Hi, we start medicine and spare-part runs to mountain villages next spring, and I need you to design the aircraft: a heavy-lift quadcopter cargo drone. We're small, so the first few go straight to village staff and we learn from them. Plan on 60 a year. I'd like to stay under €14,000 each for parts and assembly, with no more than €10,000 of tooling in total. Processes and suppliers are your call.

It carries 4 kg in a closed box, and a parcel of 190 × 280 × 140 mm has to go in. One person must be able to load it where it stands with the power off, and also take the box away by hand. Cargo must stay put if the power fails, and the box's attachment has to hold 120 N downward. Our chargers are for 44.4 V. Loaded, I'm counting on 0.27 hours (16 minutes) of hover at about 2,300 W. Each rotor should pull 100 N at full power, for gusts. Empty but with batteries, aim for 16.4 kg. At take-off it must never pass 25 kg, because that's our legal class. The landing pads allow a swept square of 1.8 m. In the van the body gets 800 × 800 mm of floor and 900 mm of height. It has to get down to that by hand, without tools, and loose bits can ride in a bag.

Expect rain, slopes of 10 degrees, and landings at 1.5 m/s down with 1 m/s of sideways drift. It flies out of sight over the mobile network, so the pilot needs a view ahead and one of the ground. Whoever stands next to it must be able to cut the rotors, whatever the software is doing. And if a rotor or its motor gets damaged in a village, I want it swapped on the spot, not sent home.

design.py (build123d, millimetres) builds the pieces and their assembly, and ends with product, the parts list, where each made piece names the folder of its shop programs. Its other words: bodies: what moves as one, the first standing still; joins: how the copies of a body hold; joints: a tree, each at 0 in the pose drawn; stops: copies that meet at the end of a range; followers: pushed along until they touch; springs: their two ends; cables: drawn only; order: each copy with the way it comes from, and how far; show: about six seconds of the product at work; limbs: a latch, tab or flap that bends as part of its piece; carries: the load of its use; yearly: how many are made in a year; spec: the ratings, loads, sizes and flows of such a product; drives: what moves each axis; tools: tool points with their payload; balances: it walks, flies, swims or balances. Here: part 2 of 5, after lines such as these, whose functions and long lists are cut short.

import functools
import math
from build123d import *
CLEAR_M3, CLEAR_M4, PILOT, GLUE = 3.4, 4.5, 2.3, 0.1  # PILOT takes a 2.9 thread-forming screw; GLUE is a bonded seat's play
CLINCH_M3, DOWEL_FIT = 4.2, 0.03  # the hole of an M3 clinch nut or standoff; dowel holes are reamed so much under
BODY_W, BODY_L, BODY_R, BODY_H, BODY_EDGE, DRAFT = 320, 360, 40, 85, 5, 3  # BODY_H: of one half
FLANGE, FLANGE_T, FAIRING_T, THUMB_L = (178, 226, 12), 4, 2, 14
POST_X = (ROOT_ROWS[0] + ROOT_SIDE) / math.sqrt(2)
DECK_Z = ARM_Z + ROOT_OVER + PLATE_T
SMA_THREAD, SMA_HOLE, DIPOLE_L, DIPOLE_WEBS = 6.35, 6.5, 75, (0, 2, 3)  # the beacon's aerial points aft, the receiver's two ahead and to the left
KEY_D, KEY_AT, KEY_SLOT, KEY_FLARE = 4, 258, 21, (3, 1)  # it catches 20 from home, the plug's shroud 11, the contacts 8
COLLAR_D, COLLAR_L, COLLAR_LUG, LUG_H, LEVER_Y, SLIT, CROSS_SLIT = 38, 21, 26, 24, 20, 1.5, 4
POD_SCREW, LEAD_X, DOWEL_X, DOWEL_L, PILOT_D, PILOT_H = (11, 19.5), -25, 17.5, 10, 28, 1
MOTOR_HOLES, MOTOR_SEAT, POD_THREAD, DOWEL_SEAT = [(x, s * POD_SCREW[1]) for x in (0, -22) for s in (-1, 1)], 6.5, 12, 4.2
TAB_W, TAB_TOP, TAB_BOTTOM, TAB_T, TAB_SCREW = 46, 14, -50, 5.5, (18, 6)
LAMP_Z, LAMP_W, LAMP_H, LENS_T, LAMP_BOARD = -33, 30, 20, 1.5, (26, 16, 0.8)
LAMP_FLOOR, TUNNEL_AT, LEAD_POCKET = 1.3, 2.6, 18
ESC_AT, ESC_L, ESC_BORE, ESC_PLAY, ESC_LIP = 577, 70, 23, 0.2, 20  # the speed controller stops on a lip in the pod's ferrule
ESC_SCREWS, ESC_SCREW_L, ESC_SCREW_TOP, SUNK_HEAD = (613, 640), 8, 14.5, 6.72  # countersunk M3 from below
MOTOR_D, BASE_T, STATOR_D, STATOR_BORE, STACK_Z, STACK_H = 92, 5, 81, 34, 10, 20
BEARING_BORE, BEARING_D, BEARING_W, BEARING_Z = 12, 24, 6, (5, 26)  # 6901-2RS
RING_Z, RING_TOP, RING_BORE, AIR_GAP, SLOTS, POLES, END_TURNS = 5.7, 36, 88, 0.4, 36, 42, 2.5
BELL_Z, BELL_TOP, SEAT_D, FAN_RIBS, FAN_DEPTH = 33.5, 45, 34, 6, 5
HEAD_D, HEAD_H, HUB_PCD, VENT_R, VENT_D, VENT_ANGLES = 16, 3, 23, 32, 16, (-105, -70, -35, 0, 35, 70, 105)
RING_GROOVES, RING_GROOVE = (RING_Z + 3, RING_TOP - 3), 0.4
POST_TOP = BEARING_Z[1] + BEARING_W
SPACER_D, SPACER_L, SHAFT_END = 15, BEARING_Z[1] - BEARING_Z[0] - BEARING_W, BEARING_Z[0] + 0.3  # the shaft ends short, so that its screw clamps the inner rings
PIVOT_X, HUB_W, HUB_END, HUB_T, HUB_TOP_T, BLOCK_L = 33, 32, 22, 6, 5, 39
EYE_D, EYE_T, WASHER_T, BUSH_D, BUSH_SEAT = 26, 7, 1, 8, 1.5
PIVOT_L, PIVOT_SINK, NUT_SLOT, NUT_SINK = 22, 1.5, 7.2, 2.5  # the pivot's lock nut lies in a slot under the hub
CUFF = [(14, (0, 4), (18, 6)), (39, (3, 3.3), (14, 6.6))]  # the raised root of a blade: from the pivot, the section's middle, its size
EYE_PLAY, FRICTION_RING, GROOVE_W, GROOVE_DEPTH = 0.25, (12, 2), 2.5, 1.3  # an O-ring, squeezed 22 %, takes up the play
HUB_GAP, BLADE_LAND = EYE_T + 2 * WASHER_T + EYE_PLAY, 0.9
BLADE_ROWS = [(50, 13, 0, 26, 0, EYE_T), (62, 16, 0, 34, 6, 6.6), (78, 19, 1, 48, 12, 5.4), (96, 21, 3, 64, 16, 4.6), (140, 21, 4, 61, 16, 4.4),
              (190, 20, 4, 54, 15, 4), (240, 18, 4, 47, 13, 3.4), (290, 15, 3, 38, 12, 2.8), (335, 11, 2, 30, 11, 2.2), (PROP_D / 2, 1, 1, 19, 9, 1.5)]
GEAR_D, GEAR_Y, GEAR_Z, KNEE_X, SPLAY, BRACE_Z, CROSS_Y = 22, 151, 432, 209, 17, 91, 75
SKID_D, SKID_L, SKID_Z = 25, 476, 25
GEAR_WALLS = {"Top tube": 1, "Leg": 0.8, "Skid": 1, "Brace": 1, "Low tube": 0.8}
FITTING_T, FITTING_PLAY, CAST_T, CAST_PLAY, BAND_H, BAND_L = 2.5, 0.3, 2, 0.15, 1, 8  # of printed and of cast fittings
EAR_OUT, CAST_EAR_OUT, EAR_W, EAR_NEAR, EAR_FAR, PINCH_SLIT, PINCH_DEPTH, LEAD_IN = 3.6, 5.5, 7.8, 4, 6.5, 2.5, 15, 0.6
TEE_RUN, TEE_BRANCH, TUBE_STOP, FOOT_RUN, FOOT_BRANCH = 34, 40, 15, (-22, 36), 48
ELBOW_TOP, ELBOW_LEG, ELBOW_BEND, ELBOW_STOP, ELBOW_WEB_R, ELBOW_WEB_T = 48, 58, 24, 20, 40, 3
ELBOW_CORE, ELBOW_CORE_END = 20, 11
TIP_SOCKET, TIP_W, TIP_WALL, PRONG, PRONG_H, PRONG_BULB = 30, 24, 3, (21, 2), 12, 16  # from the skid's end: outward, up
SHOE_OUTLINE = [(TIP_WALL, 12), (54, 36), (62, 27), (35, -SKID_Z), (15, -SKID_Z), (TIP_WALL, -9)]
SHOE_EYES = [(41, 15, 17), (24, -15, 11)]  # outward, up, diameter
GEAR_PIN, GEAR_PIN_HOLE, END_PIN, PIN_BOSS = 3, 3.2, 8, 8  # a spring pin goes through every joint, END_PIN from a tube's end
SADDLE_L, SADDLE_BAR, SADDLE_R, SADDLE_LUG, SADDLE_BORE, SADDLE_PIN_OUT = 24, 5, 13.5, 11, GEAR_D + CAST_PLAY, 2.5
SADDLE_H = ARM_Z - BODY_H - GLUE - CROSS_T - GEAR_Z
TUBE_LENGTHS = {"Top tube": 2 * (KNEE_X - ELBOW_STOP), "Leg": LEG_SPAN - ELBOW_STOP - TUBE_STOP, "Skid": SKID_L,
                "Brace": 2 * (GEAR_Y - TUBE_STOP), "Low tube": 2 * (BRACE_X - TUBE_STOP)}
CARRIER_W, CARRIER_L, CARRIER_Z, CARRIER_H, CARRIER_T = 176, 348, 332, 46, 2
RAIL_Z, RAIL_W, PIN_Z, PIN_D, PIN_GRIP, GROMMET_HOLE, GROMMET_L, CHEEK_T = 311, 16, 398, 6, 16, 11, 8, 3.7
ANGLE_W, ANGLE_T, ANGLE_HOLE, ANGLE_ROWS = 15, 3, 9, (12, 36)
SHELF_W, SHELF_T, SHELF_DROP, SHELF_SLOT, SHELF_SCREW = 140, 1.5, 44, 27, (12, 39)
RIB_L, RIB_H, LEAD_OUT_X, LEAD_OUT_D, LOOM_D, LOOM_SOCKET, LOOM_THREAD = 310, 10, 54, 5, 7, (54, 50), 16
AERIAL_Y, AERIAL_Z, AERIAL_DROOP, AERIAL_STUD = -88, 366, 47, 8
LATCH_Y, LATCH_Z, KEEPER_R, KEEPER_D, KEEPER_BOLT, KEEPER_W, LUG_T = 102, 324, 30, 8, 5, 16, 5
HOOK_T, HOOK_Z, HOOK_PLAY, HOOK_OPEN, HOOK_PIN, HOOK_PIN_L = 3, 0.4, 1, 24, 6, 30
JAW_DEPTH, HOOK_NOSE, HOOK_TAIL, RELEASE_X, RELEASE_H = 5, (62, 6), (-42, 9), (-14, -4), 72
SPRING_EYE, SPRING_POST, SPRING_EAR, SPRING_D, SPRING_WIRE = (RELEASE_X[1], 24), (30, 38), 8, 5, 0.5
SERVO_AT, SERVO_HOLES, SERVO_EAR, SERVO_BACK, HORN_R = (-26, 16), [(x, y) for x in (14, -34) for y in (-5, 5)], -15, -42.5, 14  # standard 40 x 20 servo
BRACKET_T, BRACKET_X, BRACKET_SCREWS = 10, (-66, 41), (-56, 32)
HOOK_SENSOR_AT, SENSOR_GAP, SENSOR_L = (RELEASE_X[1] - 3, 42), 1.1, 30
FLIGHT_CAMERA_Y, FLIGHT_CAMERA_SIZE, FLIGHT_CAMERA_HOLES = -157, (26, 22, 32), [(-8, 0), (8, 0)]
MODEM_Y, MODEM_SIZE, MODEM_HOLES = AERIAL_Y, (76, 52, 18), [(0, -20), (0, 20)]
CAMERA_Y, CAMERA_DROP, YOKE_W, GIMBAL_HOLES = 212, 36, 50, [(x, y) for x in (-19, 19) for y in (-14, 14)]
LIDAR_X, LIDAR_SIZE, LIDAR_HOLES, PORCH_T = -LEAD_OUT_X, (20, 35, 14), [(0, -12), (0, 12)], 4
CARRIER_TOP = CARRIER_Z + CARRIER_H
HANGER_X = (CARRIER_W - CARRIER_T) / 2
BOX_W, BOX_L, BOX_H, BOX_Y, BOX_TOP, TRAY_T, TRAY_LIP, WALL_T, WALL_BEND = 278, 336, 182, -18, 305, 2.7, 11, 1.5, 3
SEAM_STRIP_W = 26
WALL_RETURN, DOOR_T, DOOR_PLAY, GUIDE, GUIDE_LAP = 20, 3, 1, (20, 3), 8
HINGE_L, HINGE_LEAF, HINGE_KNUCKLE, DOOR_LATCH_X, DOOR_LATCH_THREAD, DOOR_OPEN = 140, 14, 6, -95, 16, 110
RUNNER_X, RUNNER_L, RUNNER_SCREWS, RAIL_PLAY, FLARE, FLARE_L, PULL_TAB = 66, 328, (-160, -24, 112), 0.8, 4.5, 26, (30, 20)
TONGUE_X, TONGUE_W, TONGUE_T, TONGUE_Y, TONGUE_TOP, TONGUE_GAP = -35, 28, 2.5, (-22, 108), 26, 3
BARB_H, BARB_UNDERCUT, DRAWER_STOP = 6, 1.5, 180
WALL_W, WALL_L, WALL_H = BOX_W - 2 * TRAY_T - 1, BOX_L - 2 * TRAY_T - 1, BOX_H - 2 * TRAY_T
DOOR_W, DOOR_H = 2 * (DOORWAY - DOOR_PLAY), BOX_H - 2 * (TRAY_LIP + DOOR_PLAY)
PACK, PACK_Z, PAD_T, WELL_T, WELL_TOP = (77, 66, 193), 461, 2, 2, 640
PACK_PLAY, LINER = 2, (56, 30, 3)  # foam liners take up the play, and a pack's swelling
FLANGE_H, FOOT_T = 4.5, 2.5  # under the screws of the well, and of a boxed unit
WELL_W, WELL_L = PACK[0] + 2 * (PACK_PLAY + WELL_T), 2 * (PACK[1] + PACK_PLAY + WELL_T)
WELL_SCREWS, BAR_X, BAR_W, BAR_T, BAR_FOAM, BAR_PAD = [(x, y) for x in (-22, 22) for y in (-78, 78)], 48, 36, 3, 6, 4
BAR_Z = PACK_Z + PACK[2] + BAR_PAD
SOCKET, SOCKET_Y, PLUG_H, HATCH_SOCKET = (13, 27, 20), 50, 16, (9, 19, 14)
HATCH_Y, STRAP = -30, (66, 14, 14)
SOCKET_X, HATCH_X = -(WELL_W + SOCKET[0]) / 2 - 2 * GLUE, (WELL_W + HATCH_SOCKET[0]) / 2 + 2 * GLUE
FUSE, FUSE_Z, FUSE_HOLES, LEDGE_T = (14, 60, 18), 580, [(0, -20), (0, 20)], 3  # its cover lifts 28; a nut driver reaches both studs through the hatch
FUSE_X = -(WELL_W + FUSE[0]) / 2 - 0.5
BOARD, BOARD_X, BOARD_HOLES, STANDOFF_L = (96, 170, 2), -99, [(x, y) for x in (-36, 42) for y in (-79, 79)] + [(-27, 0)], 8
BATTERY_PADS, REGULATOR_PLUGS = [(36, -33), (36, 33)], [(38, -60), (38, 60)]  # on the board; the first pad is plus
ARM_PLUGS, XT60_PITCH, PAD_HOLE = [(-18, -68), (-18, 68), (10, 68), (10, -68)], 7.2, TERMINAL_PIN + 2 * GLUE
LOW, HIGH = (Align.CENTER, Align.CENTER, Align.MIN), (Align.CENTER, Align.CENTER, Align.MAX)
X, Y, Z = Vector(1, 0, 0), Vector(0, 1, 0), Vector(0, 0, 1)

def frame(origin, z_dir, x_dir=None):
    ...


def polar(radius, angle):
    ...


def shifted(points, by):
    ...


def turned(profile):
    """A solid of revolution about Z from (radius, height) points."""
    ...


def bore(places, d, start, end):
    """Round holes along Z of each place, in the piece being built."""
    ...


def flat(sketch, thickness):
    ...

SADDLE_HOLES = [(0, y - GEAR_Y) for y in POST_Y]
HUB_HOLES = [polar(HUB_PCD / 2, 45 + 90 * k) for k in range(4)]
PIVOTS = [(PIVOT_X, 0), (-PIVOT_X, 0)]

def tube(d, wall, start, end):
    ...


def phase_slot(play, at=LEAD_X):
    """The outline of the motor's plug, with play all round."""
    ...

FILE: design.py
def make_lamp_tab():
    """Z points outward along the arm and Y up. The spigot shuts the ferrule, and a tunnel takes the lamp's lead."""
    with BuildPart() as tab:
        with BuildSketch(), Locations((0, (TAB_TOP + TAB_BOTTOM) / 2)):
            RectangleRounded(TAB_W, TAB_TOP - TAB_BOTTOM, 5)
        extrude(amount=TAB_T)
        chamfer(tab.edges().group_by(Axis.Z)[-1], 1)
        spigot = ESC_BORE / 2 - 0.2
        add(turned([(spigot - 2, -3), (spigot - 0.5, -3), (spigot, -2.5), (spigot, 0), (spigot - 2, 0)]))
        bore([(0, 0)], LEAD_POCKET, 0, TAB_T - 1.9)
        with BuildSketch(Plane.XY.offset(TAB_T)):
            Polygon((-6, TAB_TOP), (-1, -6), (1, -6), (6, TAB_TOP), align=None)
        extrude(amount=-0.7, mode=Mode.SUBTRACT)
        for inset, depth in ((0, LENS_T), (3, TAB_T - LAMP_FLOOR)):
            with BuildSketch(Plane.XY.offset(TAB_T)), Locations((0, LAMP_Z)):
                RectangleRounded(LAMP_W + 0.4 - inset, LAMP_H + 0.4 - inset, 2 - inset / 3)
            extrude(amount=-depth, mode=Mode.SUBTRACT)
        bore([frame((0, 0, TUNNEL_AT), -Y)], 2.2, 0, -LAMP_Z - LAMP_H / 2 + 3)
        screws = [(s * TAB_SCREW[0], TAB_SCREW[1]) for s in (-1, 1)]
        bore(screws, CLEAR_M3, 0, TAB_T)
        bore(screws, 6, TAB_T - 2, TAB_T)
    return tab.part


def make_lamp_lens():
    with BuildSketch() as lens:
        RectangleRounded(LAMP_W, LAMP_H, 2)
    return flat(lens.sketch, LENS_T)


def make_lamp_board():
    with BuildSketch() as board:
        RectangleRounded(*LAMP_BOARD[:2], 1)
    return flat(board.sketch, LAMP_BOARD[2])


# ================================================================ Motors
BASE_UNDER = [(PILOT_D / 2 - 0.3, -PILOT_H), (PILOT_D / 2, -PILOT_H + 0.3), (PILOT_D / 2, 0), (MOTOR_D / 2 - 6, 0), (MOTOR_D / 2, 2.5), (MOTOR_D / 2, BASE_T)]
BASE_OVER = [(STATOR_BORE / 2 + 2, BASE_T), (STATOR_BORE / 2 + 2, STACK_Z), ((STATOR_BORE - 0.05) / 2, STACK_Z),
             ((STATOR_BORE - 0.05) / 2, POST_TOP - 0.5), (STATOR_BORE / 2 - 0.5, POST_TOP)]
SEAT_R = (BEARING_D - 0.01) / 2  # M7
BASE_INSIDE = [(SEAT_R + 0.4, POST_TOP), (SEAT_R, POST_TOP - 0.4), (SEAT_R, BEARING_Z[1]), (SEAT_R - 1.5, BEARING_Z[1]),
               (SEAT_R - 1.5, BEARING_Z[0] + BEARING_W), (SEAT_R, BEARING_Z[0] + BEARING_W), (SEAT_R, -PILOT_H + 0.4), (SEAT_R + 0.4, -PILOT_H)]
VENTS = [polar(VENT_R, a) for a in VENT_ANGLES]


def make_motor_base():
    with BuildPart() as base:
        add(turned(BASE_UNDER + BASE_OVER + BASE_INSIDE))
        bore(MOTOR_HOLES, 3, 0, BASE_T)
        bore([(DOWEL_X, 0)], KEY_D - DOWEL_FIT, 0, DOWEL_SEAT)
        extrude(phase_slot(2 * GLUE), amount=BASE_T, mode=Mode.SUBTRACT)
        bore(VENTS, VENT_D, 0, BASE_T)  # air inlets and drains
    return base.part


BELL_UNDER = [(7.5, POST_TOP), (7.5, BELL_Z), (RING_BORE / 2 - 0.4, BELL_Z), ((RING_BORE - 0.05) / 2, BELL_Z + 0.4), ((RING_BORE - 0.05) / 2, RING_TOP),
              (MOTOR_D / 2 - 0.5, RING_TOP), (MOTOR_D / 2, RING_TOP + 0.5), (MOTOR_D / 2, RING_TOP + 2)]
BELL_OVER = [(MOTOR_D / 2 - 1, RING_TOP + 3.5), (MOTOR_D / 2 - 4, RING_TOP + 4.5), (SEAT_D / 2, BELL_TOP - 3), (SEAT_D / 2, BELL_TOP)]
BELL_INSIDE = [(BEARING_BORE / 2 + 0.3, BELL_TOP), (BEARING_BORE / 2, BELL_TOP - 0.3), (BEARING_BORE / 2, POST_TOP)]


def fan_pockets():
    """The ribs between them stir air through the windings"""
    with BuildSketch() as pockets:
        Circle(RING_BORE / 2 - 2)
        Circle(SEAT_D / 2 - 1, mode=Mode.SUBTRACT)
        with PolarLocations(MOTOR_D / 4, FAN_RIBS):
            Rectangle(MOTOR_D / 2, 2.5, mode=Mode.SUBTRACT)
        fillet(pockets.vertices(), 4.5)
    return pockets.sketch


def make_motor_bell():
    with BuildPart() as bell:
        add(turned(BELL_UNDER + BELL_OVER + BELL_INSIDE))
        extrude(Pos(0, 0, BELL_Z) * fan_pockets(), amount=FAN_DEPTH, mode=Mode.SUBTRACT)
        bore(HUB_HOLES, 3, BELL_Z, BELL_TOP)
    return bell.part


SHAFT_THREAD, SHAFT_BORE, SHAFT_BORE_L = 10, 8, 24
SHAFT_OUTSIDE = [(BEARING_BORE / 2 - 0.4, SHAFT_END), (BEARING_BORE / 2, SHAFT_END + 0.4), (BEARING_BORE / 2, POST_TOP + 1), (BEARING_BORE / 2 + 0.015, POST_TOP + 1.5),
                 (BEARING_BORE / 2 + 0.015, BELL_TOP), (HEAD_D / 2 - 0.025, BELL_TOP), (HEAD_D / 2 - 0.025, BELL_TOP + HEAD_H - 0.4), (HEAD_D / 2 - 0.4, BELL_TOP + HEAD_H)]


def make_motor_shaft():
    """Its head takes the lift off the bell and centres the hub; the torque passes it by, from bell to hub"""
    with BuildPart() as shaft:
        add(turned([(0, SHAFT_END)] + SHAFT_OUTSIDE + [(0, BELL_TOP + HEAD_H)]))
        bore([(0, 0)], 5, SHAFT_END, SHAFT_END + SHAFT_THREAD)
        bore([(0, 0)], SHAFT_BORE, BELL_TOP + HEAD_H, BELL_TOP + HEAD_H - SHAFT_BORE_L)
    return shaft.part


SPACER_INSIDE = [(BEARING_BORE / 2 + 0.35, SPACER_L), (BEARING_BORE / 2 + 0.05, SPACER_L - 0.3), (BEARING_BORE / 2 + 0.05, 0)]


def make_bearing_spacer():
    """Faced to match the post's shoulder, so that the shaft screw's clamp doesn't pass through the balls"""
    return turned(SPACER_INSIDE + [(SPACER_D / 2, 0), (SPACER_D / 2, SPACER_L)])


def make_stator():
    with BuildPart() as stator:
        with BuildSketch(Plane.XY.offset(STACK_Z)):
            Circle(STATOR_D / 2)
            Circle(STATOR_BORE / 2, mode=Mode.SUBTRACT)
            with PolarLocations(STATOR_D / 2, SLOTS):
                Rectangle(5, 1.6, mode=Mode.SUBTRACT)
        extrude(amount=STACK_H)
        inner, outer = STATOR_BORE / 2 + 3, STATOR_D / 2 - 3
        for z, s in ((STACK_Z, -1), (STACK_Z + STACK_H, 1)):  # the end turns of the winding
            add(turned([(inner, z), (outer, z), (outer - 1.5, z + END_TURNS * s), (inner + 1, z + END_TURNS * s)]))
    return stator.part


def make_magnet_ring():
    with BuildPart() as ring:
        add(turned([(RING_BORE / 2, RING_Z), (MOTOR_D / 2 - 0.4, RING_Z), (MOTOR_D / 2, RING_Z + 0.4), (MOTOR_D / 2, RING_TOP), (RING_BORE / 2, RING_TOP)]))
        for z in RING_GROOVES:
            add(make_ring(MOTOR_D - 2 * RING_GROOVE, MOTOR_D, z - RING_GROOVE, z + RING_GROOVE), mode=Mode.SUBTRACT)
        with BuildSketch(Plane.XY.offset(STACK_Z)), PolarLocations(STATOR_D / 2 + AIR_GAP, POLES):  # magnets
            Rectangle((RING_BORE - STATOR_D) / 2, 5, align=(Align.MIN, Align.CENTER))
        extrude(amount=STACK_H)
    return ring.part


# ================================================================ Propellers
def hub_outline():
    with BuildSketch() as outline:
        with Locations(*PIVOTS):
            Circle(HUB_END / 2)
        half = BLOCK_L / 2
        lean = math.atan2(HUB_W / 2, half - PIVOT_X) - math.acos(HUB_END / 2 / math.hypot(HUB_W / 2, half - PIVOT_X))
        tx, ty = PIVOT_X + HUB_END / 2 * math.cos(lean), HUB_END / 2 * math.sin(lean)
        side = [(tx, ty), (half, HUB_W / 2), (-half, HUB_W / 2), (-tx, ty)]
        Polygon(*side, *[(-x, -y) for x, y in side], align=None)
    return outline.sketch


def nut_slots():
    """Open to the hub's ends: each holds a lock nut against turning"""
    with BuildSketch() as slots, PolarLocations(PIVOT_X + HUB_END / 2, 2):
        SlotCenterToCenter(HUB_END + 3, NUT_SLOT)
    return slots.sketch


def make_hub():
    """The corners of the middle block stop the folding blades. Each pivot is a through bolt, so that no thread in the aluminium keeps a blade."""
    with BuildPart() as hub:
        extrude(hub_outline(), amount=HUB_T)
        Box(BLOCK_L, HUB_W, HUB_T + HUB_GAP, align=LOW)
        bore([(0, 0)], HEAD_D, 0, HEAD_H + 0.5)
        bore(HUB_HOLES, CLEAR_M3, 0, HUB_T + HUB_GAP)
        bore(HUB_HOLES, 6, HUB_T + HUB_GAP - 4, HUB_T + HUB_GAP)
        bore(PIVOTS, CLEAR_M4, 0, HUB_T)
        extrude(nut_slots(), amount=NUT_SINK, mode=Mode.SUBTRACT)
        bore(PIVOTS, BUSH_D + 0.1, HUB_T - BUSH_SEAT, HUB_T)
        with BuildSketch(Plane.XY.offset(HUB_T)), Locations(*PIVOTS):
            Circle((sum(FRICTION_RING) + GROOVE_W) / 2)
            Circle((sum(FRICTION_RING) - GROOVE_W) / 2, mode=Mode.SUBTRACT)
        extrude(amount=-GROOVE_DEPTH, mode=Mode.SUBTRACT)
    return hub.part


def make_hub_plate():
    """A blade's lift prises its tip up with 320 N: 40 MPa beside the pivot."""
    with BuildPart() as plate:
        extrude(hub_outline(), amount=HUB_TOP_T)
        with BuildSketch():
            SlotOverall(2 * PIVOT_X - 16, HUB_W - 13)
        extrude(amount=HUB_TOP_T, mode=Mode.SUBTRACT)
        bore(PIVOTS, CLEAR_M4, 0, HUB_TOP_T)
        bore(PIVOTS, BUSH_D + 0.1, 0, BUSH_SEAT)
        bore(PIVOTS, BUSH_D + 0.1, HUB_TOP_T - PIVOT_SINK, HUB_TOP_T)
    return plate.part


BUSH_L = HUB_GAP + 2 * BUSH_SEAT  # the pivot screw clamps it solid between its two seats
BUSH_OUTSIDE = [(BUSH_D / 2 - 0.3, 0), (BUSH_D / 2, 0.3), (BUSH_D / 2, BUSH_L - 0.3), (BUSH_D / 2 - 0.3, BUSH_L)]


def make_pivot_bush():
    return turned([(2.1, 0)] + BUSH_OUTSIDE + [(2.1, BUSH_L)])


def make_blade_washer():
    with BuildSketch() as washer:
        Circle(HUB_END / 2 - 1)
        Circle(BUSH_D / 2 + 0.15, mode=Mode.SUBTRACT)
    return flat(washer.sketch, WASHER_T)


def blade_edges(row):
    """The underside's leading and trailing corners, from the pivot."""
    radius, ahead, height, chord, pitch, _ = row
    dy, dz = polar(chord, pitch)
    return Vector(radius - PIVOT_X, ahead, height), Vector(radius - PIVOT_X, ahead - dy, height - dz)


def blade_land(row):
    """The thickness of the edges. Toward the root the section fills out to the eye's rectangle."""
    full = max(0, (BLADE_ROWS[2][0] - row[0]) / (BLADE_ROWS[2][0] - BLADE_ROWS[0][0]))
    return BLADE_LAND + (row[5] - BLADE_LAND) * full


def blade_section(row):
    """A flat-bottomed aerofoil."""
    (lead, trail), land = blade_edges(row), blade_land(row)
    stations = [(0, 0), (0.06, 0.45), (0.16, 0.82), (0.33, 1), (0.55, 0.85), (0.78, 0.48), (1, 0)]
    back = [lead + (trail - lead) * t + Z * (land + (row[5] - land) * h) for t, h in stations]
    return Wire([Edge.make_line(lead, back[0]), Edge.make_spline(back, parameters=[t for t, _ in stations]), Edge.make_line(back[-1], trail), Edge.make_line(trail, lead)])


@functools.cache
def make_anticlockwise_blade():
    """Bought in matched, balanced pairs, which lift 50 N at 2,600 rpm and 100 N at 3,700. The solid laminate of the eye then bears 55 MPa."""
    with BuildPart() as blade:
        with BuildSketch():
            Circle(EYE_D / 2)
            Rectangle(BLADE_ROWS[0][0] - PIVOT_X, EYE_D, align=(Align.MIN, Align.CENTER))
        extrude(amount=EYE_T)
        for rows in (BLADE_ROWS[:4], BLADE_ROWS[3:-1], BLADE_ROWS[-2:]):  # shank, span, swept tip
            loft([Face(blade_section(row)) for row in rows])
        for x, middle, size in CUFF:
            with BuildSketch(Plane.YZ.offset(x)), Locations(middle):
                RectangleRounded(*size, 1.5)
        loft()
        bore([(0, 0)], BUSH_D + 0.2, 0, EYE_T)
    return blade.part


def make_clockwise_blade():
    with BuildPart() as blade:
        add(make_anticlockwise_blade())
        mirror(about=Plane.XZ, mode=Mode.REPLACE)
    return blade.part


# ================================================================ Landing gear
# A pinch is a place, a tube's diameter and how far its screw stands off the tube. It lies about the place's Z, which points to the
# socket's mouth, with its slit toward X and its screw's head toward Y.
def pinch_screw(place, d, out):
    return place * frame((d / 2 + out, PINCH_SLIT / 2 + EAR_NEAR, 0), Y, X)


def add_pinches(pinches, wall):
    for place, d, out in pinches:
        with Locations(place):
            Cylinder(d / 2 + wall + BAND_H, BAND_L)
        with BuildSketch() as ear, Locations((-out / 2, 0)):
            SlotCenterToCenter(out, EAR_W)
        with Locations(pinch_screw(place, d, out)):
            add(flat(ear.sketch, -(EAR_NEAR + PINCH_SLIT + EAR_FAR)))


def slits(pinches, depth=PINCH_DEPTH, beyond=1):
    """From so deep in each socket to beyond its mouth."""
    with BuildPart() as cuts, Locations(*[place for place, *_ in pinches]), Locations((GEAR_D / 4, 0, BAND_L / 2 - depth)):
        Box(GEAR_D, PINCH_SLIT, depth + beyond, align=(Align.MIN, Align.CENTER, Align.MIN))
    return cuts.part


def pinch_holes(pinches, thread):
    screws = [pinch_screw(*pinch) for pinch in pinches]
    bore(screws, 6, 0, 6)
    bore(screws, 3.2, -EAR_NEAR, 0)
    bore(screws, thread, -EAR_NEAR - PINCH_SLIT - EAR_FAR - 3, 0)


def socket(place, d, start, end, mouths):
    """The bore for a gear tube along the Z of a place, with a lead-in at each open end."""
    r = d / 2
    first = [(r + LEAD_IN, start), (r, start + LEAD_IN)] if mouths == 2 else [(r, start)]
    with Locations(place):
        add(turned([(0, start), *first, (r, end - LEAD_IN), (r + LEAD_IN, end), (0, end)]), mode=Mode.SUBTRACT)


def across(place):
    """The axis of a pin through a fitting, along the Y of a place."""
    return place * frame((0, 0, 0), Y)


def stub(place, d, start, end):
    with Locations(place), Locations((0, 0, start)):
        Cylinder(d / 2, end - start, align=LOW)


def cast_fitting(casting, sockets, pinches, pins):
    """Bored, drilled and tapped. Pin and clamp bear 50 N m of twist or 4 kN of pull; a landing with 1 m/s of drift asks 35 N m and 0.5 kN."""
    with BuildPart() as fitting:
        add(casting)
        for place, d, *ends in sockets:
            socket(place, d + CAST_PLAY, *ends)
        pinch_holes(pinches, 3)
        bore(pins, GEAR_PIN, -SKID_D, SKID_D)
    return fitting.part


# A cast fitting's sockets: place, the tube's diameter, from, to, mouths
HOME, BRANCH, FOOT_ARM = Location(), frame((0, 0, 0), X, -Y), frame((0, 0, 0), X, -Z)
PIN_REACH = CAST_T + BAND_H  # a pin's boss stands as high as the bands
TEE_SOCKETS = [(HOME, GEAR_D, -TEE_RUN / 2, TEE_RUN / 2, 2), (BRANCH, GEAR_D, TUBE_STOP, TEE_BRANCH, 1)]
TEE_PINCHES = ([(frame((0, 0, s * (TEE_RUN - BAND_L) / 2), -Z, -X), GEAR_D, CAST_EAR_OUT) for s in (-1, 1)]
               + [(BRANCH * Pos(0, 0, TEE_BRANCH - BAND_L / 2), GEAR_D, CAST_EAR_OUT)])
TEE_PINS = [across(HOME), across(BRANCH * Pos(0, 0, TUBE_STOP + END_PIN))]


def tee_casting():
    """Without its cores."""
    with BuildPart() as tee:
        stub(HOME, GEAR_D + 2 * CAST_T, -TEE_RUN / 2, TEE_RUN / 2)
        stub(BRANCH, GEAR_D + 2 * CAST_T - 0.2, 0, TEE_BRANCH)
        stub(TEE_PINS[0], PIN_BOSS, -GEAR_D / 2 - PIN_REACH, GEAR_D / 2 + PIN_REACH)
        add_pinches(TEE_PINCHES, CAST_T)
        add([slits(TEE_PINCHES[:1], TEE_RUN + 1), slits(TEE_PINCHES[2:])], mode=Mode.SUBTRACT)
    return tee.part


def make_tee():
    """Joins a brace to a leg, or a low tube to a brace."""
    return cast_fitting(tee_casting(), TEE_SOCKETS, TEE_PINCHES, TEE_PINS)


FOOT_SOCKETS = [(HOME, SKID_D, *FOOT_RUN, 2), (FOOT_ARM, GEAR_D, TUBE_STOP, FOOT_BRANCH, 1)]
FOOT_PINCHES = [(place * Pos(0, 0, end - BAND_L / 2), d, CAST_EAR_OUT) for place, d, _, end, _ in FOOT_SOCKETS]
FOOT_PINS = [across(HOME), across(FOOT_ARM * Pos(0, 0, TUBE_STOP + END_PIN))]


def foot_tee_casting():
    with BuildPart() as tee:
        stub(HOME, SKID_D + 2 * CAST_T, *FOOT_RUN)
        stub(FOOT_ARM, GEAR_D + 2 * FITTING_T, 0, FOOT_BRANCH)
        stub(FOOT_PINS[0], PIN_BOSS, -SKID_D / 2 - PIN_REACH, SKID_D / 2 + PIN_REACH)
        add_pinches(FOOT_PINCHES, CAST_T)
        add(slits(FOOT_PINCHES), mode=Mode.SUBTRACT)
    return tee.part


def make_foot_tee():
    """Its branch is the thicker, for the skid's overhang: 100 MPa at a touchdown of 1.5 m/s."""
    return cast_fitting(foot_tee_casting(), FOOT_SOCKETS, FOOT_PINCHES, FOOT_PINS)


DOWN_LEG = Vector(math.sin(math.radians(SPLAY)), 0, -math.cos(math.radians(SPLAY)))
ELBOW_SOCKETS = [(frame((0, 0, 0), -X, Z), GEAR_D, ELBOW_STOP, ELBOW_TOP, 1), (frame((0, 0, 0), DOWN_LEG, DOWN_LEG.cross(Y)), GEAR_D, ELBOW_STOP, ELBOW_LEG, 1)]
ELBOW_PINCHES = [(place * Pos(0, 0, end - BAND_L / 2), d, CAST_EAR_OUT) for place, d, _, end, _ in ELBOW_SOCKETS]
ELBOW_PINS = [across(place * Pos(0, 0, ELBOW_STOP + END_PIN)) for place, *_ in ELBOW_SOCKETS]


def elbow_bend(d):
    with BuildPart() as bend:
        with BuildLine() as path:
            FilletPolyline(-X * ELBOW_TOP, (0, 0, 0), DOWN_LEG * ELBOW_LEG, radius=ELBOW_BEND)
        with BuildSketch(Plane.YZ.offset(-ELBOW_TOP)):
            Circle(d / 2)
        sweep(path=path.line)
    return bend.part


def elbow_core():
    """The hollow of the bend: what a straight core can leave through the top tube's socket."""
    with BuildPart() as core:
        stub(ELBOW_SOCKETS[0][0], ELBOW_CORE, -GEAR_D, ELBOW_STOP + 1)
        add(elbow_bend(GEAR_D - 0.5), mode=Mode.INTERSECT)
    return core.part


def elbow_casting():
    """A web stiffens the inside of its bend. The leg's end is cast solid."""
    half = math.radians(90 + SPLAY) / 2
    reach, inward = (GEAR_D / 2 + CAST_T - 0.5 + ELBOW_WEB_R) / math.sin(half), (DOWN_LEG - X).normalized()
    with BuildPart() as elbow:
        add(elbow_bend(GEAR_D + 2 * CAST_T))
        with BuildSketch(Plane.XZ):
            side = reach * math.cos(half)
            Polygon(*[(p.X, p.Z) for p in (inward * GEAR_D / 2, -X * side, inward * reach, DOWN_LEG * side)], align=None)
            with Locations((inward.X * reach, inward.Z * reach)):
                Circle(ELBOW_WEB_R, mode=Mode.SUBTRACT)
        extrude(amount=ELBOW_WEB_T / 2, both=True)
        for pin in ELBOW_PINS:
            stub(pin, PIN_BOSS, -GEAR_D / 2 - PIN_REACH, GEAR_D / 2 + PIN_REACH)
        add_pinches(ELBOW_PINCHES, CAST_T)
        add([slits(ELBOW_PINCHES[:1]), elbow_core()], mode=Mode.SUBTRACT)
    return elbow.part


def make_elbow():
    with BuildPart() as elbow:
        add(cast_fitting(elbow_casting(), ELBOW_SOCKETS, ELBOW_PINCHES, ELBOW_PINS))
        bore([ELBOW_SOCKETS[1][0]], ELBOW_CORE, ELBOW_CORE_END, ELBOW_STOP)
        add(slits(ELBOW_PINCHES[1:]), mode=Mode.SUBTRACT)
    return elbow.part


TIP_MOUTH = frame((0, 0, 0), -Z, X)
TIP_PINCHES = [(TIP_MOUTH * Pos(0, 0, TIP_SOCKET - BAND_L / 2), SKID_D, EAR_OUT)]


def prong_outline(play=0):
    with BuildSketch() as prong, Locations(PRONG):
        Circle(PRONG_BULB / 2 + play)
        Rectangle(PRONG[0] - 1, PRONG_H + 2 * play, align=(Align.MAX, Align.CENTER))
    return prong.sketch


def make_skid_tip():
    """Z points outward from the skid's end and X up. Its prong carries the shoe."""
    with BuildPart() as tip:
        stub(TIP_MOUTH, SKID_D + 2 * FITTING_T, -TIP_WALL, TIP_SOCKET)
        chamfer(tip.edges().group_by(Axis.Z)[-1], 1)
        extrude(Plane.ZX * prong_outline(), amount=TIP_W / 2, both=True)
        bore([frame((PRONG[1], 0, along), Y) for along in (PRONG[0] - 10, PRONG[0])], 4, -TIP_W, TIP_W)
        add_pinches(TIP_PINCHES, FITTING_T)
        socket(TIP_MOUTH, SKID_D + FITTING_PLAY, 0, TIP_SOCKET, 1)
        add(slits(TIP_PINCHES), mode=Mode.SUBTRACT)
        pinch_holes(TIP_PINCHES, PILOT)
        bore([across(Pos(0, 0, -END_PIN))], GEAR_PIN_HOLE, -SKID_D, SKID_D)
    return tip.part


def make_skid_shoe():
    """Rubber of 60 Shore A. The aircraft stands on the four hollow heels, which give 60 N/mm each over 9 mm; then the tubes spring.
    A touchdown at 1.5 m/s makes 320 MPa in the skid, of the 500 at which it yields."""
    with BuildPart() as shoe:
        with BuildSketch() as side:
            Polygon(*SHOE_OUTLINE[::-1], align=None)
            fillet(side.vertices().filter_by(lambda v: v.X > TIP_WALL + 1), 4)
            add(prong_outline(GLUE / 2), mode=Mode.SUBTRACT)
            for along, up, d in SHOE_EYES:
                with Locations((along, up)):
                    Circle(d / 2, mode=Mode.SUBTRACT)
        extrude(amount=TIP_W / 2, both=True)
    return shoe.part


def saddle_outline():
    inner, outer = SADDLE_HOLES[0][1] - 6, SADDLE_HOLES[1][1] + 5.5
    neck = (-SADDLE_R, SADDLE_H - SADDLE_BAR)
    with BuildSketch() as side:
        Polygon((inner, SADDLE_H), (inner, neck[1]), neck, (-SADDLE_R, 0), (0, -SADDLE_LUG), (outer, -SADDLE_LUG), (outer, SADDLE_H), align=None)
        Circle(SADDLE_R)
        for corner in (neck, (math.sqrt(SADDLE_R ** 2 - SADDLE_LUG ** 2), -SADDLE_LUG)):
            fillet(side.vertices().sort_by_distance(corner)[0], 5.5)
    return side.sketch


def make_saddle():
    """Under a pylon. The outer screw also draws the slit shut on the top tube. The pin lies level, where the tube's bending is nil."""
    with BuildPart() as saddle:
        with BuildSketch(Plane.YZ):
            add(saddle_outline())
            Circle(SADDLE_BORE / 2, mode=Mode.SUBTRACT)
            Rectangle(2 * SADDLE_R, SLIT, align=(Align.MIN, Align.CENTER), mode=Mode.SUBTRACT)
        extrude(amount=SADDLE_L / 2, both=True)
        bore(SADDLE_HOLES, CLEAR_M4, -SADDLE_R, SADDLE_H)
        bore([across(HOME)], GEAR_PIN, -SADDLE_R, 0)
    return saddle.part


HANGER_PINCHES = [(HOME, GEAR_D, EAR_OUT)]
HANGER_W = GROMMET_L + 0.2 + 2 * CHEEK_T


def make_hanger():
    """A ring on the top tube (Z), with a fork below (-X) for the carrier's ear."""
    drop = GEAR_Z - PIN_Z
    with BuildPart() as hanger:
        with BuildSketch():
            Circle(GEAR_D / 2 + FITTING_T)
            with Locations((-drop / 2, 0)):
                SlotCenterToCenter(drop, 18)
        extrude(amount=HANGER_W / 2, both=True)
        add_pinches(HANGER_PINCHES, FITTING_T)
        with Locations((-drop, 0)):
            Box(28, GEAR_D, HANGER_W - 2 * CHEEK_T, mode=Mode.SUBTRACT)
        bore([(-drop, 0)], PIN_D + FITTING_PLAY, -HANGER_W, HANGER_W)
        socket(HOME, GEAR_D + FITTING_PLAY, -HANGER_W / 2, HANGER_W / 2, 2)
        add(slits(HANGER_PINCHES, HANGER_W, HANGER_W), mode=Mode.SUBTRACT)
        pinch_holes(HANGER_PINCHES, PILOT)
        bore([across(HOME)], GEAR_PIN_HOLE, -SKID_D, SKID_D)
    return hanger.part


def end_pin(name):
    return TUBE_LENGTHS[name] / 2 - END_PIN

# The pins' holes: along the tube, and the side that they are driven from
GEAR_PINS = {"Top tube": [(s * x, side) for s in (-1, 1) for x, side in ((end_pin("Top tube"), Y), (HANGER_X, Y), (POST_X, -Y))],
             "Leg": [(-end_pin("Leg"), Z), ((GEAR_Z - BRACE_Z) / math.cos(math.radians(SPLAY)) - ELBOW_STOP - TUBE_LENGTHS["Leg"] / 2, Y), (end_pin("Leg"), Y)],
             "Skid": [(s * x, side) for s in (-1, 1) for x, side in ((GEAR_Y, Y.rotate(Axis.X, 180 - SPLAY)), (end_pin("Skid"), -Y))],
             "Brace": [(s * x, side) for s in (-1, 1) for x, side in ((CROSS_Y, Z), (end_pin("Brace"), Z.rotate(Axis.X, -SPLAY)))],
             "Low tube": [(s * end_pin("Low tube"), -Y) for s in (-1, 1)]}


def gear_d(name):
    return SKID_D if name == "Skid" else GEAR_D


def make_gear_tube(name):
    with BuildPart() as piece:
        add(tube(gear_d(name), GEAR_WALLS[name], -TUBE_LENGTHS[name] / 2, TUBE_LENGTHS[name] / 2))
        for x, side in GEAR_PINS[name]:
            bore([frame((x, 0, 0), side)], GEAR_PIN, -SKID_D, SKID_D)
    return piece.part


# ================================================================ Carrier
SIDE_HOLES = [(s * (CARRIER_L / 2 - ANGLE_HOLE), CARRIER_Z + row) for s in (-1, 1) for row in ANGLE_ROWS]
END_HOLES = [(s * (CARRIER_W / 2 - CARRIER_T - ANGLE_HOLE), row) for s in (-1, 1) for row in ANGLE_ROWS]
SHELF_HOLES = [(s * SHELF_SCREW[0], SHELF_SCREW[1]) for s in (-1, 1)]


def carrier_side_face():
    """The upright face, down to where the rail's bend begins; X runs along the carrier and Y is the height."""
    foot = RAIL_Z + 2 * CARRIER_T
    with BuildSketch() as side:
        with Locations((0, foot)):
            Rectangle(CARRIER_L, CARRIER_TOP - foot, align=(Align.CENTER, Align.MIN))
        with Locations((-GEAR_Y, (PIN_Z + CARRIER_Z) / 2), (GEAR_Y, (PIN_Z + CARRIER_Z) / 2)):
            SlotCenterToCenter(PIN_Z - CARRIER_Z, 2 * GROMMET_HOLE, rotation=90)
        for x, radius in ((GEAR_Y, GROMMET_HOLE / 2), (-GEAR_Y, GROMMET_HOLE / 2)):
            with Locations((x, PIN_Z)):
                Circle(radius, mode=Mode.SUBTRACT)
        with Locations(*SIDE_HOLES):
            Circle(CLEAR_M3 / 2, mode=Mode.SUBTRACT)
        with Locations((AERIAL_Y, AERIAL_Z), (-AERIAL_Y, AERIAL_Z)):
            Circle(SMA_HOLE / 2, mode=Mode.SUBTRACT)  # SMA bulkhead
        with Locations((0, CARRIER_Z + 15)), GridLocations(104, 14, 3, 2):
            SlotOverall(84, 7, mode=Mode.SUBTRACT)
    return side.sketch


def bend_corner(inside, thickness):
    """The section of a right-angle bend about the origin, in the quadrant of +X and -Y."""
    with BuildSketch() as corner:
        Circle(inside + thickness)
        Circle(inside, mode=Mode.SUBTRACT)
        Rectangle(2 * (inside + thickness), 2 * (inside + thickness), align=(Align.MIN, Align.MAX), mode=Mode.INTERSECT)
    return corner.sketch


def make_carrier_side():
    """Its outer face lies on Z = 0. The lower edge is folded in as the rail that the box slides on."""
    with BuildPart() as side:
        extrude(carrier_side_face(), amount=CARRIER_T)
        with BuildSketch(Plane((0, RAIL_Z + 2 * CARRIER_T, 2 * CARRIER_T), -Z, X)):
            add(bend_corner(CARRIER_T, CARRIER_T))
            with Locations((0, -CARRIER_T)):
                Rectangle(RAIL_W - 2 * CARRIER_T, CARRIER_T, align=Align.MAX)
        extrude(amount=CARRIER_L / 2, both=True)
    return side.part


def make_carrier_end():
    with BuildPart() as end:
        with BuildSketch():
            RectangleRounded(CARRIER_W, CARRIER_H, 1.5, align=(Align.CENTER, Align.MIN))
            with Locations((0, 5)):
                RectangleRounded(SHELF_W - 6, CARRIER_H - 19, 2, align=(Align.CENTER, Align.MIN), mode=Mode.SUBTRACT)
        extrude(amount=CARRIER_T)
        bore(END_HOLES + SHELF_HOLES, CLEAR_M3, 0, CARRIER_T)
    return end.part


ANGLE_H = ANGLE_ROWS[0] + ANGLE_ROWS[1]
ANGLE_TAPS = [frame((ANGLE_HOLE, 0, row), Y) for row in ANGLE_ROWS] + [frame((0, ANGLE_HOLE, row), X) for row in ANGLE_ROWS]


def make_corner_angle():
    with BuildPart() as angle:
        with BuildSketch(Plane.XY.offset(ANGLE_H - CARRIER_H)):
            Rectangle(ANGLE_W, ANGLE_T, align=Align.MIN)
            Rectangle(ANGLE_T, ANGLE_W, align=Align.MIN)
        extrude(amount=2 * CARRIER_H - ANGLE_H)
        bore(ANGLE_TAPS, 3, 0, ANGLE_T)
    return angle.part


LATCH_X = HOOK_Z + HOOK_T / 2
LATCH = frame((LATCH_X, LATCH_Y, LATCH_Z), -X, -Y)
LATCH_SCREWS = [(LATCH_X - SERVO_EAR + BRACKET_T / 2, LATCH_Y - x) for x in BRACKET_SCREWS]
RELEASE_SLOT = (LATCH_Y - RELEASE_X[1],
                LATCH_Y - RELEASE_X[0] / math.cos(math.radians(HOOK_OPEN)) + (CARRIER_TOP - LATCH_Z) * math.tan(math.radians(HOOK_OPEN)))
SHELF_FLAT = CARRIER_L - 4 * SHELF_T


def shelf_top():
    """Seen from below, as it lies on the brake."""
    with BuildSketch() as top:
        Rectangle(SHELF_W, SHELF_FLAT)
        for at, size in (((0, -10), (72, 40)), ((0, -132), (72, 24)), ((32, 110), (40, 80))):
            with Locations(at):
                RectangleRounded(*size, 10, mode=Mode.SUBTRACT)
        with Locations((0, sum(RELEASE_SLOT) / 2)):  # its ends stop the hook's release lever
            RectangleRounded(HOOK_T + 3, RELEASE_SLOT[1] - RELEASE_SLOT[0], 0.8, mode=Mode.SUBTRACT)
        with Locations(*[(-x, y) for x, y in LATCH_SCREWS + shifted(MODEM_HOLES, (0, MODEM_Y)) + shifted(FLIGHT_CAMERA_HOLES, (0, FLIGHT_CAMERA_Y))]):
            Circle(CLEAR_M3 / 2, mode=Mode.SUBTRACT)
        with Locations((-LOOM_SOCKET[0], LOOM_SOCKET[1])):
            Circle(LOOM_THREAD / 2 + 0.15, mode=Mode.SUBTRACT)
    return top.sketch


def shelf_flange(rear):
    """Y runs from the shelf's outer face down the flange."""
    with BuildSketch() as flange:
        with Locations((0, 2 * SHELF_T)):
            Rectangle(SHELF_W, SHELF_DROP - 2 * SHELF_T, align=(Align.CENTER, Align.MIN))
        with Locations(*[(x, CARRIER_H - z) for x, z in SHELF_HOLES]):
            Circle(CLINCH_M3 / 2, mode=Mode.SUBTRACT)
        if rear:
            with Locations((-LEAD_OUT_X, SHELF_SLOT), (LEAD_OUT_X, SHELF_SLOT)):  # grommets
                Circle(GROMMET_HOLE / 2, mode=Mode.SUBTRACT)
        else:
            with Locations((0, SHELF_SLOT)):
                SlotOverall(SHELF_W - 16, 4, mode=Mode.SUBTRACT)
    return flange.sketch


def make_carrier_shelf():
    """Built on its back. Its end flanges show through the end plates' windows; the side ribs carry the latch's pull."""
    with BuildPart() as shelf:
        extrude(shelf_top(), amount=SHELF_T)
        for s in (-1, 1):
            with BuildSketch(Plane((0, s * SHELF_FLAT / 2, 2 * SHELF_T), s * Y, s * X)):
                add(bend_corner(SHELF_T, SHELF_T))
            extrude(amount=SHELF_W / 2, both=True)
            extrude(Plane((0, s * CARRIER_L / 2, 0), s * X, -s * Y) * shelf_flange(s > 0), amount=SHELF_T)
            with BuildSketch(Plane((s * SHELF_W / 2, 0, 2 * SHELF_T), s * X, -s * Y)):
                add(bend_corner(SHELF_T, SHELF_T))
                with Locations((SHELF_T, 0)):
                    Rectangle(SHELF_T, RIB_H - 2 * SHELF_T, align=Align.MIN)
            extrude(amount=RIB_L / 2, both=True)
    return shelf.part


SPRING_WAY = (Vector(SPRING_POST) - Vector(SPRING_EYE)).normalized()
SPRING_L = (Vector(SPRING_POST) - Vector(SPRING_EYE)).length - SPRING_EAR
HOOK_PIN_HEAD = HOOK_Z + HOOK_T + 0.3


def make_latch_hook():
    """A slam latch: the keeper lifts its ramp, and the spring drops the jaw behind it. The keeper pulls straight away from the pivot, so that
    no load opens it. The servo's horn presses the tail to release it; without power a finger draws the lever back, over the shelf"""
    face, (tail, tail_top), (back, front) = KEEPER_R + KEEPER_D / 2 + HOOK_PLAY, HOOK_TAIL, RELEASE_X
    with BuildPart() as hook:
        with BuildSketch() as side:
            Polygon((0, -5), (8, -2), (16, 7), (face, 7), (face, -JAW_DEPTH), (face + 4, -JAW_DEPTH), HOOK_NOSE, (HOOK_NOSE[0], HOOK_NOSE[1] + 4), (face + 5, 16),
                    (front, 16), (front, RELEASE_H), (back, RELEASE_H), (back, tail_top), (tail, tail_top), (tail, 3), align=None)
            fillet(side.vertices().filter_by(lambda v: abs(v.X) > 1 and v.Y < RELEASE_H - 1), 1.5)
            Circle(8)
            with Locations(((back + front) / 2, RELEASE_H)):
                Circle(8)
            with Locations(SPRING_EYE):
                Circle(SPRING_EAR / 2)
        extrude(amount=HOOK_T)
        bore([(0, 0)], HOOK_PIN + 0.2, 0, HOOK_T)
        bore([SPRING_EYE], 3, 0, HOOK_T)
    return hook.part


def make_latch_spring():
    """It pulls the hook shut, with 2 N, and 4 N when it is open"""
    return make_ring(SPRING_D - 2 * SPRING_WIRE, SPRING_D, 0, SPRING_L)


def make_servo_bracket():
    """It carries the hook's pivot, the spring's post, the servo, and a sensor each for the hook and for the keeper"""
    top, back = CARRIER_TOP - SHELF_T - LATCH_Z, SERVO_EAR - BRACKET_T
    with BuildPart() as bracket:
        with BuildSketch(Plane.XY.offset(SERVO_EAR)):
            with Locations((BRACKET_X[0], -9)):
                RectangleRounded(BRACKET_X[1] - BRACKET_X[0], top + 9, 2, align=Align.MIN)
            with Locations((SERVO_AT[0] - 10, SERVO_AT[1])):
                Rectangle(40.6, 20.6, mode=Mode.SUBTRACT)
            for at, size in (((-34, 39), (28, 16)), ((13, 29), (18, 34))):
                with Locations(at):
                    RectangleRounded(*size, 6, mode=Mode.SUBTRACT)
            with Locations(HOOK_SENSOR_AT, (KEEPER_R, 0)):
                Circle(4.2, mode=Mode.SUBTRACT)
        extrude(amount=-BRACKET_T)
        add(make_ring(HOOK_PIN + 0.2, 14, HOOK_PIN_HEAD - HOOK_PIN_L, HOOK_Z))
        bore([(0, 0)], HOOK_PIN + 0.2, back, SERVO_EAR)
        r = SPRING_EAR / 2
        with Locations(SPRING_POST):  # the spring's hook lies in its groove
            add(turned([(0, SERVO_EAR), (r, SERVO_EAR), (r, LATCH_X - 0.6), (r - 2, LATCH_X - 0.6), (r - 2, LATCH_X + 0.6), (r, LATCH_X + 0.6), (r, LATCH_X + 3), (0, LATCH_X + 3)]))
        bore(shifted(SERVO_HOLES, SERVO_AT), PILOT, back, SERVO_EAR)
        bore([frame((x, top, SERVO_EAR - BRACKET_T / 2), Y) for x in BRACKET_SCREWS], PILOT, -10, 0)
    return bracket.part


def make_sensor_bracket():
    """Behind the carrier; its origin lies level with the shelf's top, on the end plate"""
    reach = CAMERA_Y - CARRIER_L / 2 - CARRIER_T
    with BuildPart() as bracket:
        with BuildSketch(), Locations((-18, 0)):
            RectangleRounded(104, reach + 22, 3, align=(Align.CENTER, Align.MIN))
        extrude(amount=PORCH_T)
        with Locations((-18, 0, 0)):
            Box(98, PORCH_T, 14, align=(Align.CENTER, Align.MIN, Align.MAX))
        for x in (-35, 30):
            with BuildSketch(Plane.YZ.offset(x)):
                Polygon((1, 0), (1, -14), (PORCH_T, -14), (reach, 0), align=None)
            extrude(amount=-3)
        bore(shifted(GIMBAL_HOLES, (0, reach)) + shifted(LIDAR_HOLES, (LIDAR_X, reach)), CLEAR_M3, 0, PORCH_T)
        bore([frame((x, 0, z - CARRIER_H), Y) for x, z in SHELF_HOLES], CLEAR_M3, 0, PORCH_T)
    return bracket.part


# ================================================================ Cargo box
def tray_form(inset):
    with BuildPart() as form:
        with BuildSketch(Plane.XY.offset(-inset)):
            RectangleRounded(BOX_W - 2 * inset, BOX_L - 2 * inset, WALL_BEND + WALL_T + TRAY_T - inset)
        extrude(amount=-(TRAY_LIP + 6), taper=-DRAFT)
        fillet(form.edges().group_by(Axis.Z)[-1], TRAY_T + 0.7 - inset)
    return form.part


def make_box_floor():
    """Built the way up that it is formed, with its outer face on Z = 0."""
    with BuildPart() as tray:
        add(tray_form(0))
        add(tray_form(TRAY_T), mode=Mode.SUBTRACT)
        split(bisect_by=Plane.XY.offset(-TRAY_LIP))
    return tray.part


RUNNER_HOLES = [(s * RUNNER_X, y) for s in (-1, 1) for y in RUNNER_SCREWS]


def make_box_top():
    with BuildPart() as top:
        add(make_box_floor())
        bore(shifted(RUNNER_HOLES, (0, -BOX_Y)), CLEAR_M4, -TRAY_T, 0)
    return top.part


def make_box_wall():
    """One side with half of the front, and the return that frames the door. The two meet in the front seam."""
    x, y, r = WALL_W / 2, WALL_L / 2, WALL_BEND
    with BuildPart() as wall:
        with BuildSketch():
            RectangleRounded(WALL_W, WALL_L, r + WALL_T)
            RectangleRounded(WALL_W - 2 * WALL_T, WALL_L - 2 * WALL_T, r, mode=Mode.SUBTRACT)
            Polygon((0, -y), (x, -y), (x, y), (x - WALL_RETURN, y), (x - WALL_RETURN, 0), (0, 0), align=None, mode=Mode.INTERSECT)
        extrude(amount=WALL_H / 2, both=True)
    return wall.part


def make_seam_strip():
    """Welded on outside, between the trays' lips: one beside the front seam, and one at the rear edge of each side."""
    with BuildSketch() as strip:
        Rectangle(SEAM_STRIP_W, DOOR_H, align=(Align.MIN, Align.CENTER))
    return flat(strip.sketch, WALL_T)


def make_box_door():
    """It swings out at the rear, so that the box is loaded in its place and without power. Z points out of the box"""
    with BuildPart() as door:
        with BuildSketch():
            RectangleRounded(DOOR_W, DOOR_H, 2)
        extrude(amount=DOOR_T)
        bore([(-DOOR_LATCH_X, 0)], DOOR_LATCH_THREAD + 0.3, 0, DOOR_T)
    return door.part


def make_door_guide():
    """Welded behind a wall's return; the door shuts against it"""
    with BuildSketch() as strip:
        Rectangle(GUIDE[0], WALL_H - 2, align=(Align.MIN, Align.CENTER))
    return flat(strip.sketch, GUIDE[1])


def runner():
    """The one on +X. Its groove ends at the front as a stop; at the rear its mouth flares and its sides taper, to find the rail."""
    front, rail, floor = -CARRIER_L / 2 - 8, RAIL_Z - BOX_TOP, CARRIER_W / 2 - RAIL_W - RAIL_PLAY
    rear, top, inner, outer = front + RUNNER_L, rail + CARRIER_T + 4, RUNNER_X - 6, RUNNER_X + 16
    throat, low, high = rear - FLARE_L, rail - RAIL_PLAY, rail + CARRIER_T
    with BuildPart() as bar:
        with BuildSketch(Plane.YZ.offset(inner)):
            Polygon((front, 0), (rear, 0), (rear, top + FLARE - 1), (throat, top), (front, top), align=None)
        extrude(amount=outer - inner)
        with BuildSketch(Plane.YZ.offset(floor)):
            Polygon((-CARRIER_L / 2, low), (throat, low), (rear, low - FLARE + 0.5), (rear, high + FLARE), (throat, high), (-CARRIER_L / 2, high), align=None)
        extrude(amount=RAIL_W, mode=Mode.SUBTRACT)
        for y, x, z0, z1 in ((throat, floor, low, high), (rear, floor - FLARE, low - FLARE + 0.5, high + FLARE)):
            with BuildSketch(Plane.XZ.offset(-y)), Locations((x, z0)):
                Rectangle(RAIL_W, z1 - z0, align=Align.MIN)
        loft(mode=Mode.SUBTRACT)
        with BuildSketch():
            Polygon((outer, throat), (outer, rear), (outer - FLARE, rear), align=None)
        extrude(amount=top + FLARE, mode=Mode.SUBTRACT)
    return bar.part


def make_box_hanger():
    """Two grooved runners, the latch's keeper and a pull tab, screwed on the box. The tongue's barb stops the box against the shelf's flange,
    DRAWER_STOP out; a thumb on its tip, which then stands out of the carrier, lets the box come off."""
    front, edge, keeper = -CARRIER_L / 2 - 8, CARRIER_W / 2 - RAIL_W, LATCH_Y - KEEPER_R
    (tip, root), barb, under = TONGUE_Y, DRAWER_STOP - CARRIER_L / 2 + SHELF_T, TONGUE_TOP - TONGUE_T
    with BuildPart() as hanger:
        add(runner())
        mirror(about=Plane.YZ)
        with BuildSketch(Plane.XY.offset(3)):
            for a, b in zip(RUNNER_SCREWS, RUNNER_SCREWS[1:]):
                with Locations((0, (a + b) / 2)):
                    RectangleRounded(2 * (edge - 3.4), b - a - 16, 4)
        extrude(amount=TONGUE_TOP, mode=Mode.SUBTRACT)
        for y, width, thickness in ((front + 7, 14, 3), (keeper, 28, 6), (root + 4, 16, 5)):
            with Locations((0, y, 0)):
                Box(2 * edge - 4, width, thickness, align=LOW)
        with BuildSketch(Plane.YZ), Locations((front, 0)):
            Polygon((0, 0), (4, 0), (4, PULL_TAB[1]), (-3, PULL_TAB[1]), (-3, PULL_TAB[1] - 2), (0, PULL_TAB[1] - 4), align=None)
        extrude(amount=PULL_TAB[0] / 2, both=True)
        with BuildSketch(Plane.YZ.offset(TONGUE_X)):
            Polygon((tip, under), (root - 3, under), (root, under - 3), (root, 0), (root + 10, 0), (root + 10, TONGUE_TOP), (barb + 3 * BARB_H, TONGUE_TOP),
                    (barb + 2, TONGUE_TOP + BARB_H), (barb, TONGUE_TOP + BARB_H), (barb + BARB_UNDERCUT, TONGUE_TOP), (tip, TONGUE_TOP), align=None)
            with Locations((keeper - 8, 0)):  # a rest, so that neither a thumb nor a hard pull bows it too far
                Rectangle(6, under - TONGUE_GAP, align=(Align.CENTER, Align.MIN))
        extrude(amount=TONGUE_W / 2, both=True)
        for s in (-1, 1):
            with BuildSketch(Plane.YZ.offset(s * (KEEPER_W - LUG_T) / 2)), Locations((keeper, 0)):
                RectangleRounded(12, LATCH_Z - BOX_TOP + 6, 2, align=(Align.CENTER, Align.MIN))
            extrude(amount=LUG_T / 2, both=True)
        bore([frame((0, keeper, LATCH_Z - BOX_TOP), X)], KEEPER_BOLT + 0.3, -KEEPER_W, KEEPER_W)
        bore(RUNNER_HOLES, 3.2, 0, TONGUE_TOP)
    return hanger.part


# ================================================================ Battery bay and board
def make_battery_well():
    """Both packs stand in it, under the hatch. It hangs from the upper plate by two flanges."""
    floor = PACK_Z - PAD_T
    with BuildPart() as well:
        with BuildSketch(Plane.XY.offset(floor - 3)):
            RectangleRounded(WELL_W, WELL_L, 4)
        extrude(amount=WELL_TOP - floor + 3)
        with Locations((0, 0, DECK_Z)):
            Box(60, 2 * WELL_SCREWS[-1][1] + 12, FLANGE_H, align=LOW)
        with BuildSketch(Plane.XZ):
            Polygon((-WELL_W / 2, WELL_TOP - 24), (WELL_W / 2, WELL_TOP - 24), (BAR_X + 6, WELL_TOP - 8), (BAR_X + 6, BAR_Z),
                    (-BAR_X - 6, BAR_Z), (-BAR_X - 6, WELL_TOP - 8), align=None)
        extrude(amount=7, both=True)
        for x, y, (width, length, depth) in ((SOCKET_X, -SOCKET_Y, SOCKET), (SOCKET_X, SOCKET_Y, SOCKET), (HATCH_X, HATCH_Y, HATCH_SOCKET)):
            with Locations((x, y, WELL_TOP)):
                Box(width + 4, length + 4, depth + 2, align=HIGH)
                Box(width + 4 * GLUE, length + 4 * GLUE, depth, align=HIGH, mode=Mode.SUBTRACT)
                Box(width - 3, length - 3, depth + 2, align=HIGH, mode=Mode.SUBTRACT)
        with Locations((FUSE_X, 0, FUSE_Z)):
            Box(FUSE[0] + 2, FUSE[1] - 8, LEDGE_T, align=HIGH)
        bore(shifted(FUSE_HOLES, (FUSE_X, 0)), CLEAR_M3, FUSE_Z - LEDGE_T, FUSE_Z)
        with BuildSketch(Plane.XY.offset(floor)):
            RectangleRounded(WELL_W - 2 * WELL_T, WELL_L - 2 * WELL_T, 2)
        extrude(amount=BAR_Z - floor, mode=Mode.SUBTRACT)
        with BuildSketch(Plane.YZ), Locations((0, floor + 60)), GridLocations(PACK[1], 58, 2, 2):  # cooling windows
            RectangleRounded(46, 50, 12)
        extrude(amount=WELL_W, both=True, mode=Mode.SUBTRACT)
        with BuildSketch(Plane.XZ), Locations((0, floor + 48)):
            RectangleRounded(54, 64, 12)
        extrude(amount=WELL_L, both=True, mode=Mode.SUBTRACT)
        bore(WELL_SCREWS, CLEAR_M3 + 0.3, DECK_Z, DECK_Z + FLANGE_H)
        bore([(-BAR_X, 0), (BAR_X, 0)], 5, BAR_Z - THUMB_L, BAR_Z)  # M4 inserts
    return well.part


def make_battery_pad():
    with BuildSketch() as pad:
        RectangleRounded(PACK[0], 2 * PACK[1], 3)
    return flat(pad.sketch, PAD_T)


def make_pack_liner():
    with BuildSketch() as liner:
        RectangleRounded(*LINER[:2], 3)
    return flat(liner.sketch, LINER[2])


def make_battery_bar():
    with BuildPart() as bar:
        with BuildSketch():
            RectangleRounded(2 * BAR_X + 14, BAR_W, 8)
        extrude(amount=BAR_T)
        bore([(-BAR_X, 0), (BAR_X, 0)], CLEAR_M4, 0, BAR_T)
    return bar.part


def make_bar_pad():
    """Foam, pressed from BAR_FOAM to BAR_PAD."""
    with BuildSketch() as pad:
        RectangleRounded(PACK[0] - 10, BAR_W - 4, 3)
    return flat(pad.sketch, BAR_FOAM)


def make_power_board():
    with BuildPart() as board:
        with BuildSketch():
            RectangleRounded(*BOARD[:2], 3)
        extrude(amount=BOARD[2])
        bore(BOARD_HOLES, 3.2, 0, BOARD[2])
        bore(BATTERY_PADS, PAD_HOLE, 0, BOARD[2])
    return board.part


# ================================================================ Bought parts
@functools.cache
def make_screw(kind, d, length):
    """The origin lies under the head. kind: ISO4762, ISO7380 or TAPPING."""
    r = d / 2
    across, high, key = {"ISO4762": {3: (5.5, 3, 2.5), 4: (7, 4, 3)}, "ISO7380": {3: (5.7, 1.65, 2), 4: (7.6, 2.2, 2.5), 5: (9.5, 2.75, 3)},
                         "TAPPING": {2.9: (5.5, 2.4, 2.2), 4.2: (8, 3.4, 3)}}[kind][d]
    tip = [(0.3, -length), (r, -length + 0.8 * d)] if kind == "TAPPING" else [(r - 0.12 * d, -length), (r, -length + 0.12 * d)]
    crown = {"ISO4762": [(1, 0.9), (0.9, 1)], "ISO7380": [(1, 0.15), (0.8, 0.62), (0.5, 1)], "TAPPING": [(1, 0.5), (0.65, 1)]}[kind]
    with BuildPart() as screw:
        add(turned([(0, -length), *tip, (r, 0), (across / 2, 0), *[(u * across / 2, v * high) for u, v in crown], (0, high)]))
        with BuildSketch(Plane.XY.offset(high)):
            RegularPolygon(key / 2, 6, major_radius=False)
        extrude(amount=-0.55 * high, mode=Mode.SUBTRACT)
    return screw.part


def make_countersunk_screw():
    """ISO 10642 M3; the origin lies on top of its head."""
    with BuildPart() as screw:
        add(turned([(0, -ESC_SCREW_L), (1.2, -ESC_SCREW_L), (1.5, 0.3 - ESC_SCREW_L), (1.5, 1.5 - SUNK_HEAD / 2), (SUNK_HEAD / 2, 0), (0, 0)]))
        with BuildSketch():
            RegularPolygon(1, 6, major_radius=False)
        extrude(amount=-1.3, mode=Mode.SUBTRACT)
    return screw.part


def make_ring(bore_d, outside, start, end):
    return turned([(bore_d / 2, start), (outside / 2, start), (outside / 2, end), (bore_d / 2, end)])


def make_bearing_ring(bore_d, outside):
    with BuildPart() as ring:
        add(make_ring(bore_d, outside, 0, BEARING_W))
        chamfer(ring.edges().filter_by(GeomType.CIRCLE), 0.3)
    return ring.part


def make_dowel(d, length):
    return turned([(0, 0), (d / 2 - 0.4, 0), (d / 2, 0.4), (d / 2, length - 0.4), (d / 2 - 0.4, length), (0, length)])


def make_clinch_nut(d, shank, body, high):
    return turned([(d / 2, -0.9), (shank / 2, -0.9), (shank / 2, 0), (body / 2, 0), (body / 2, high), (d / 2, high)])
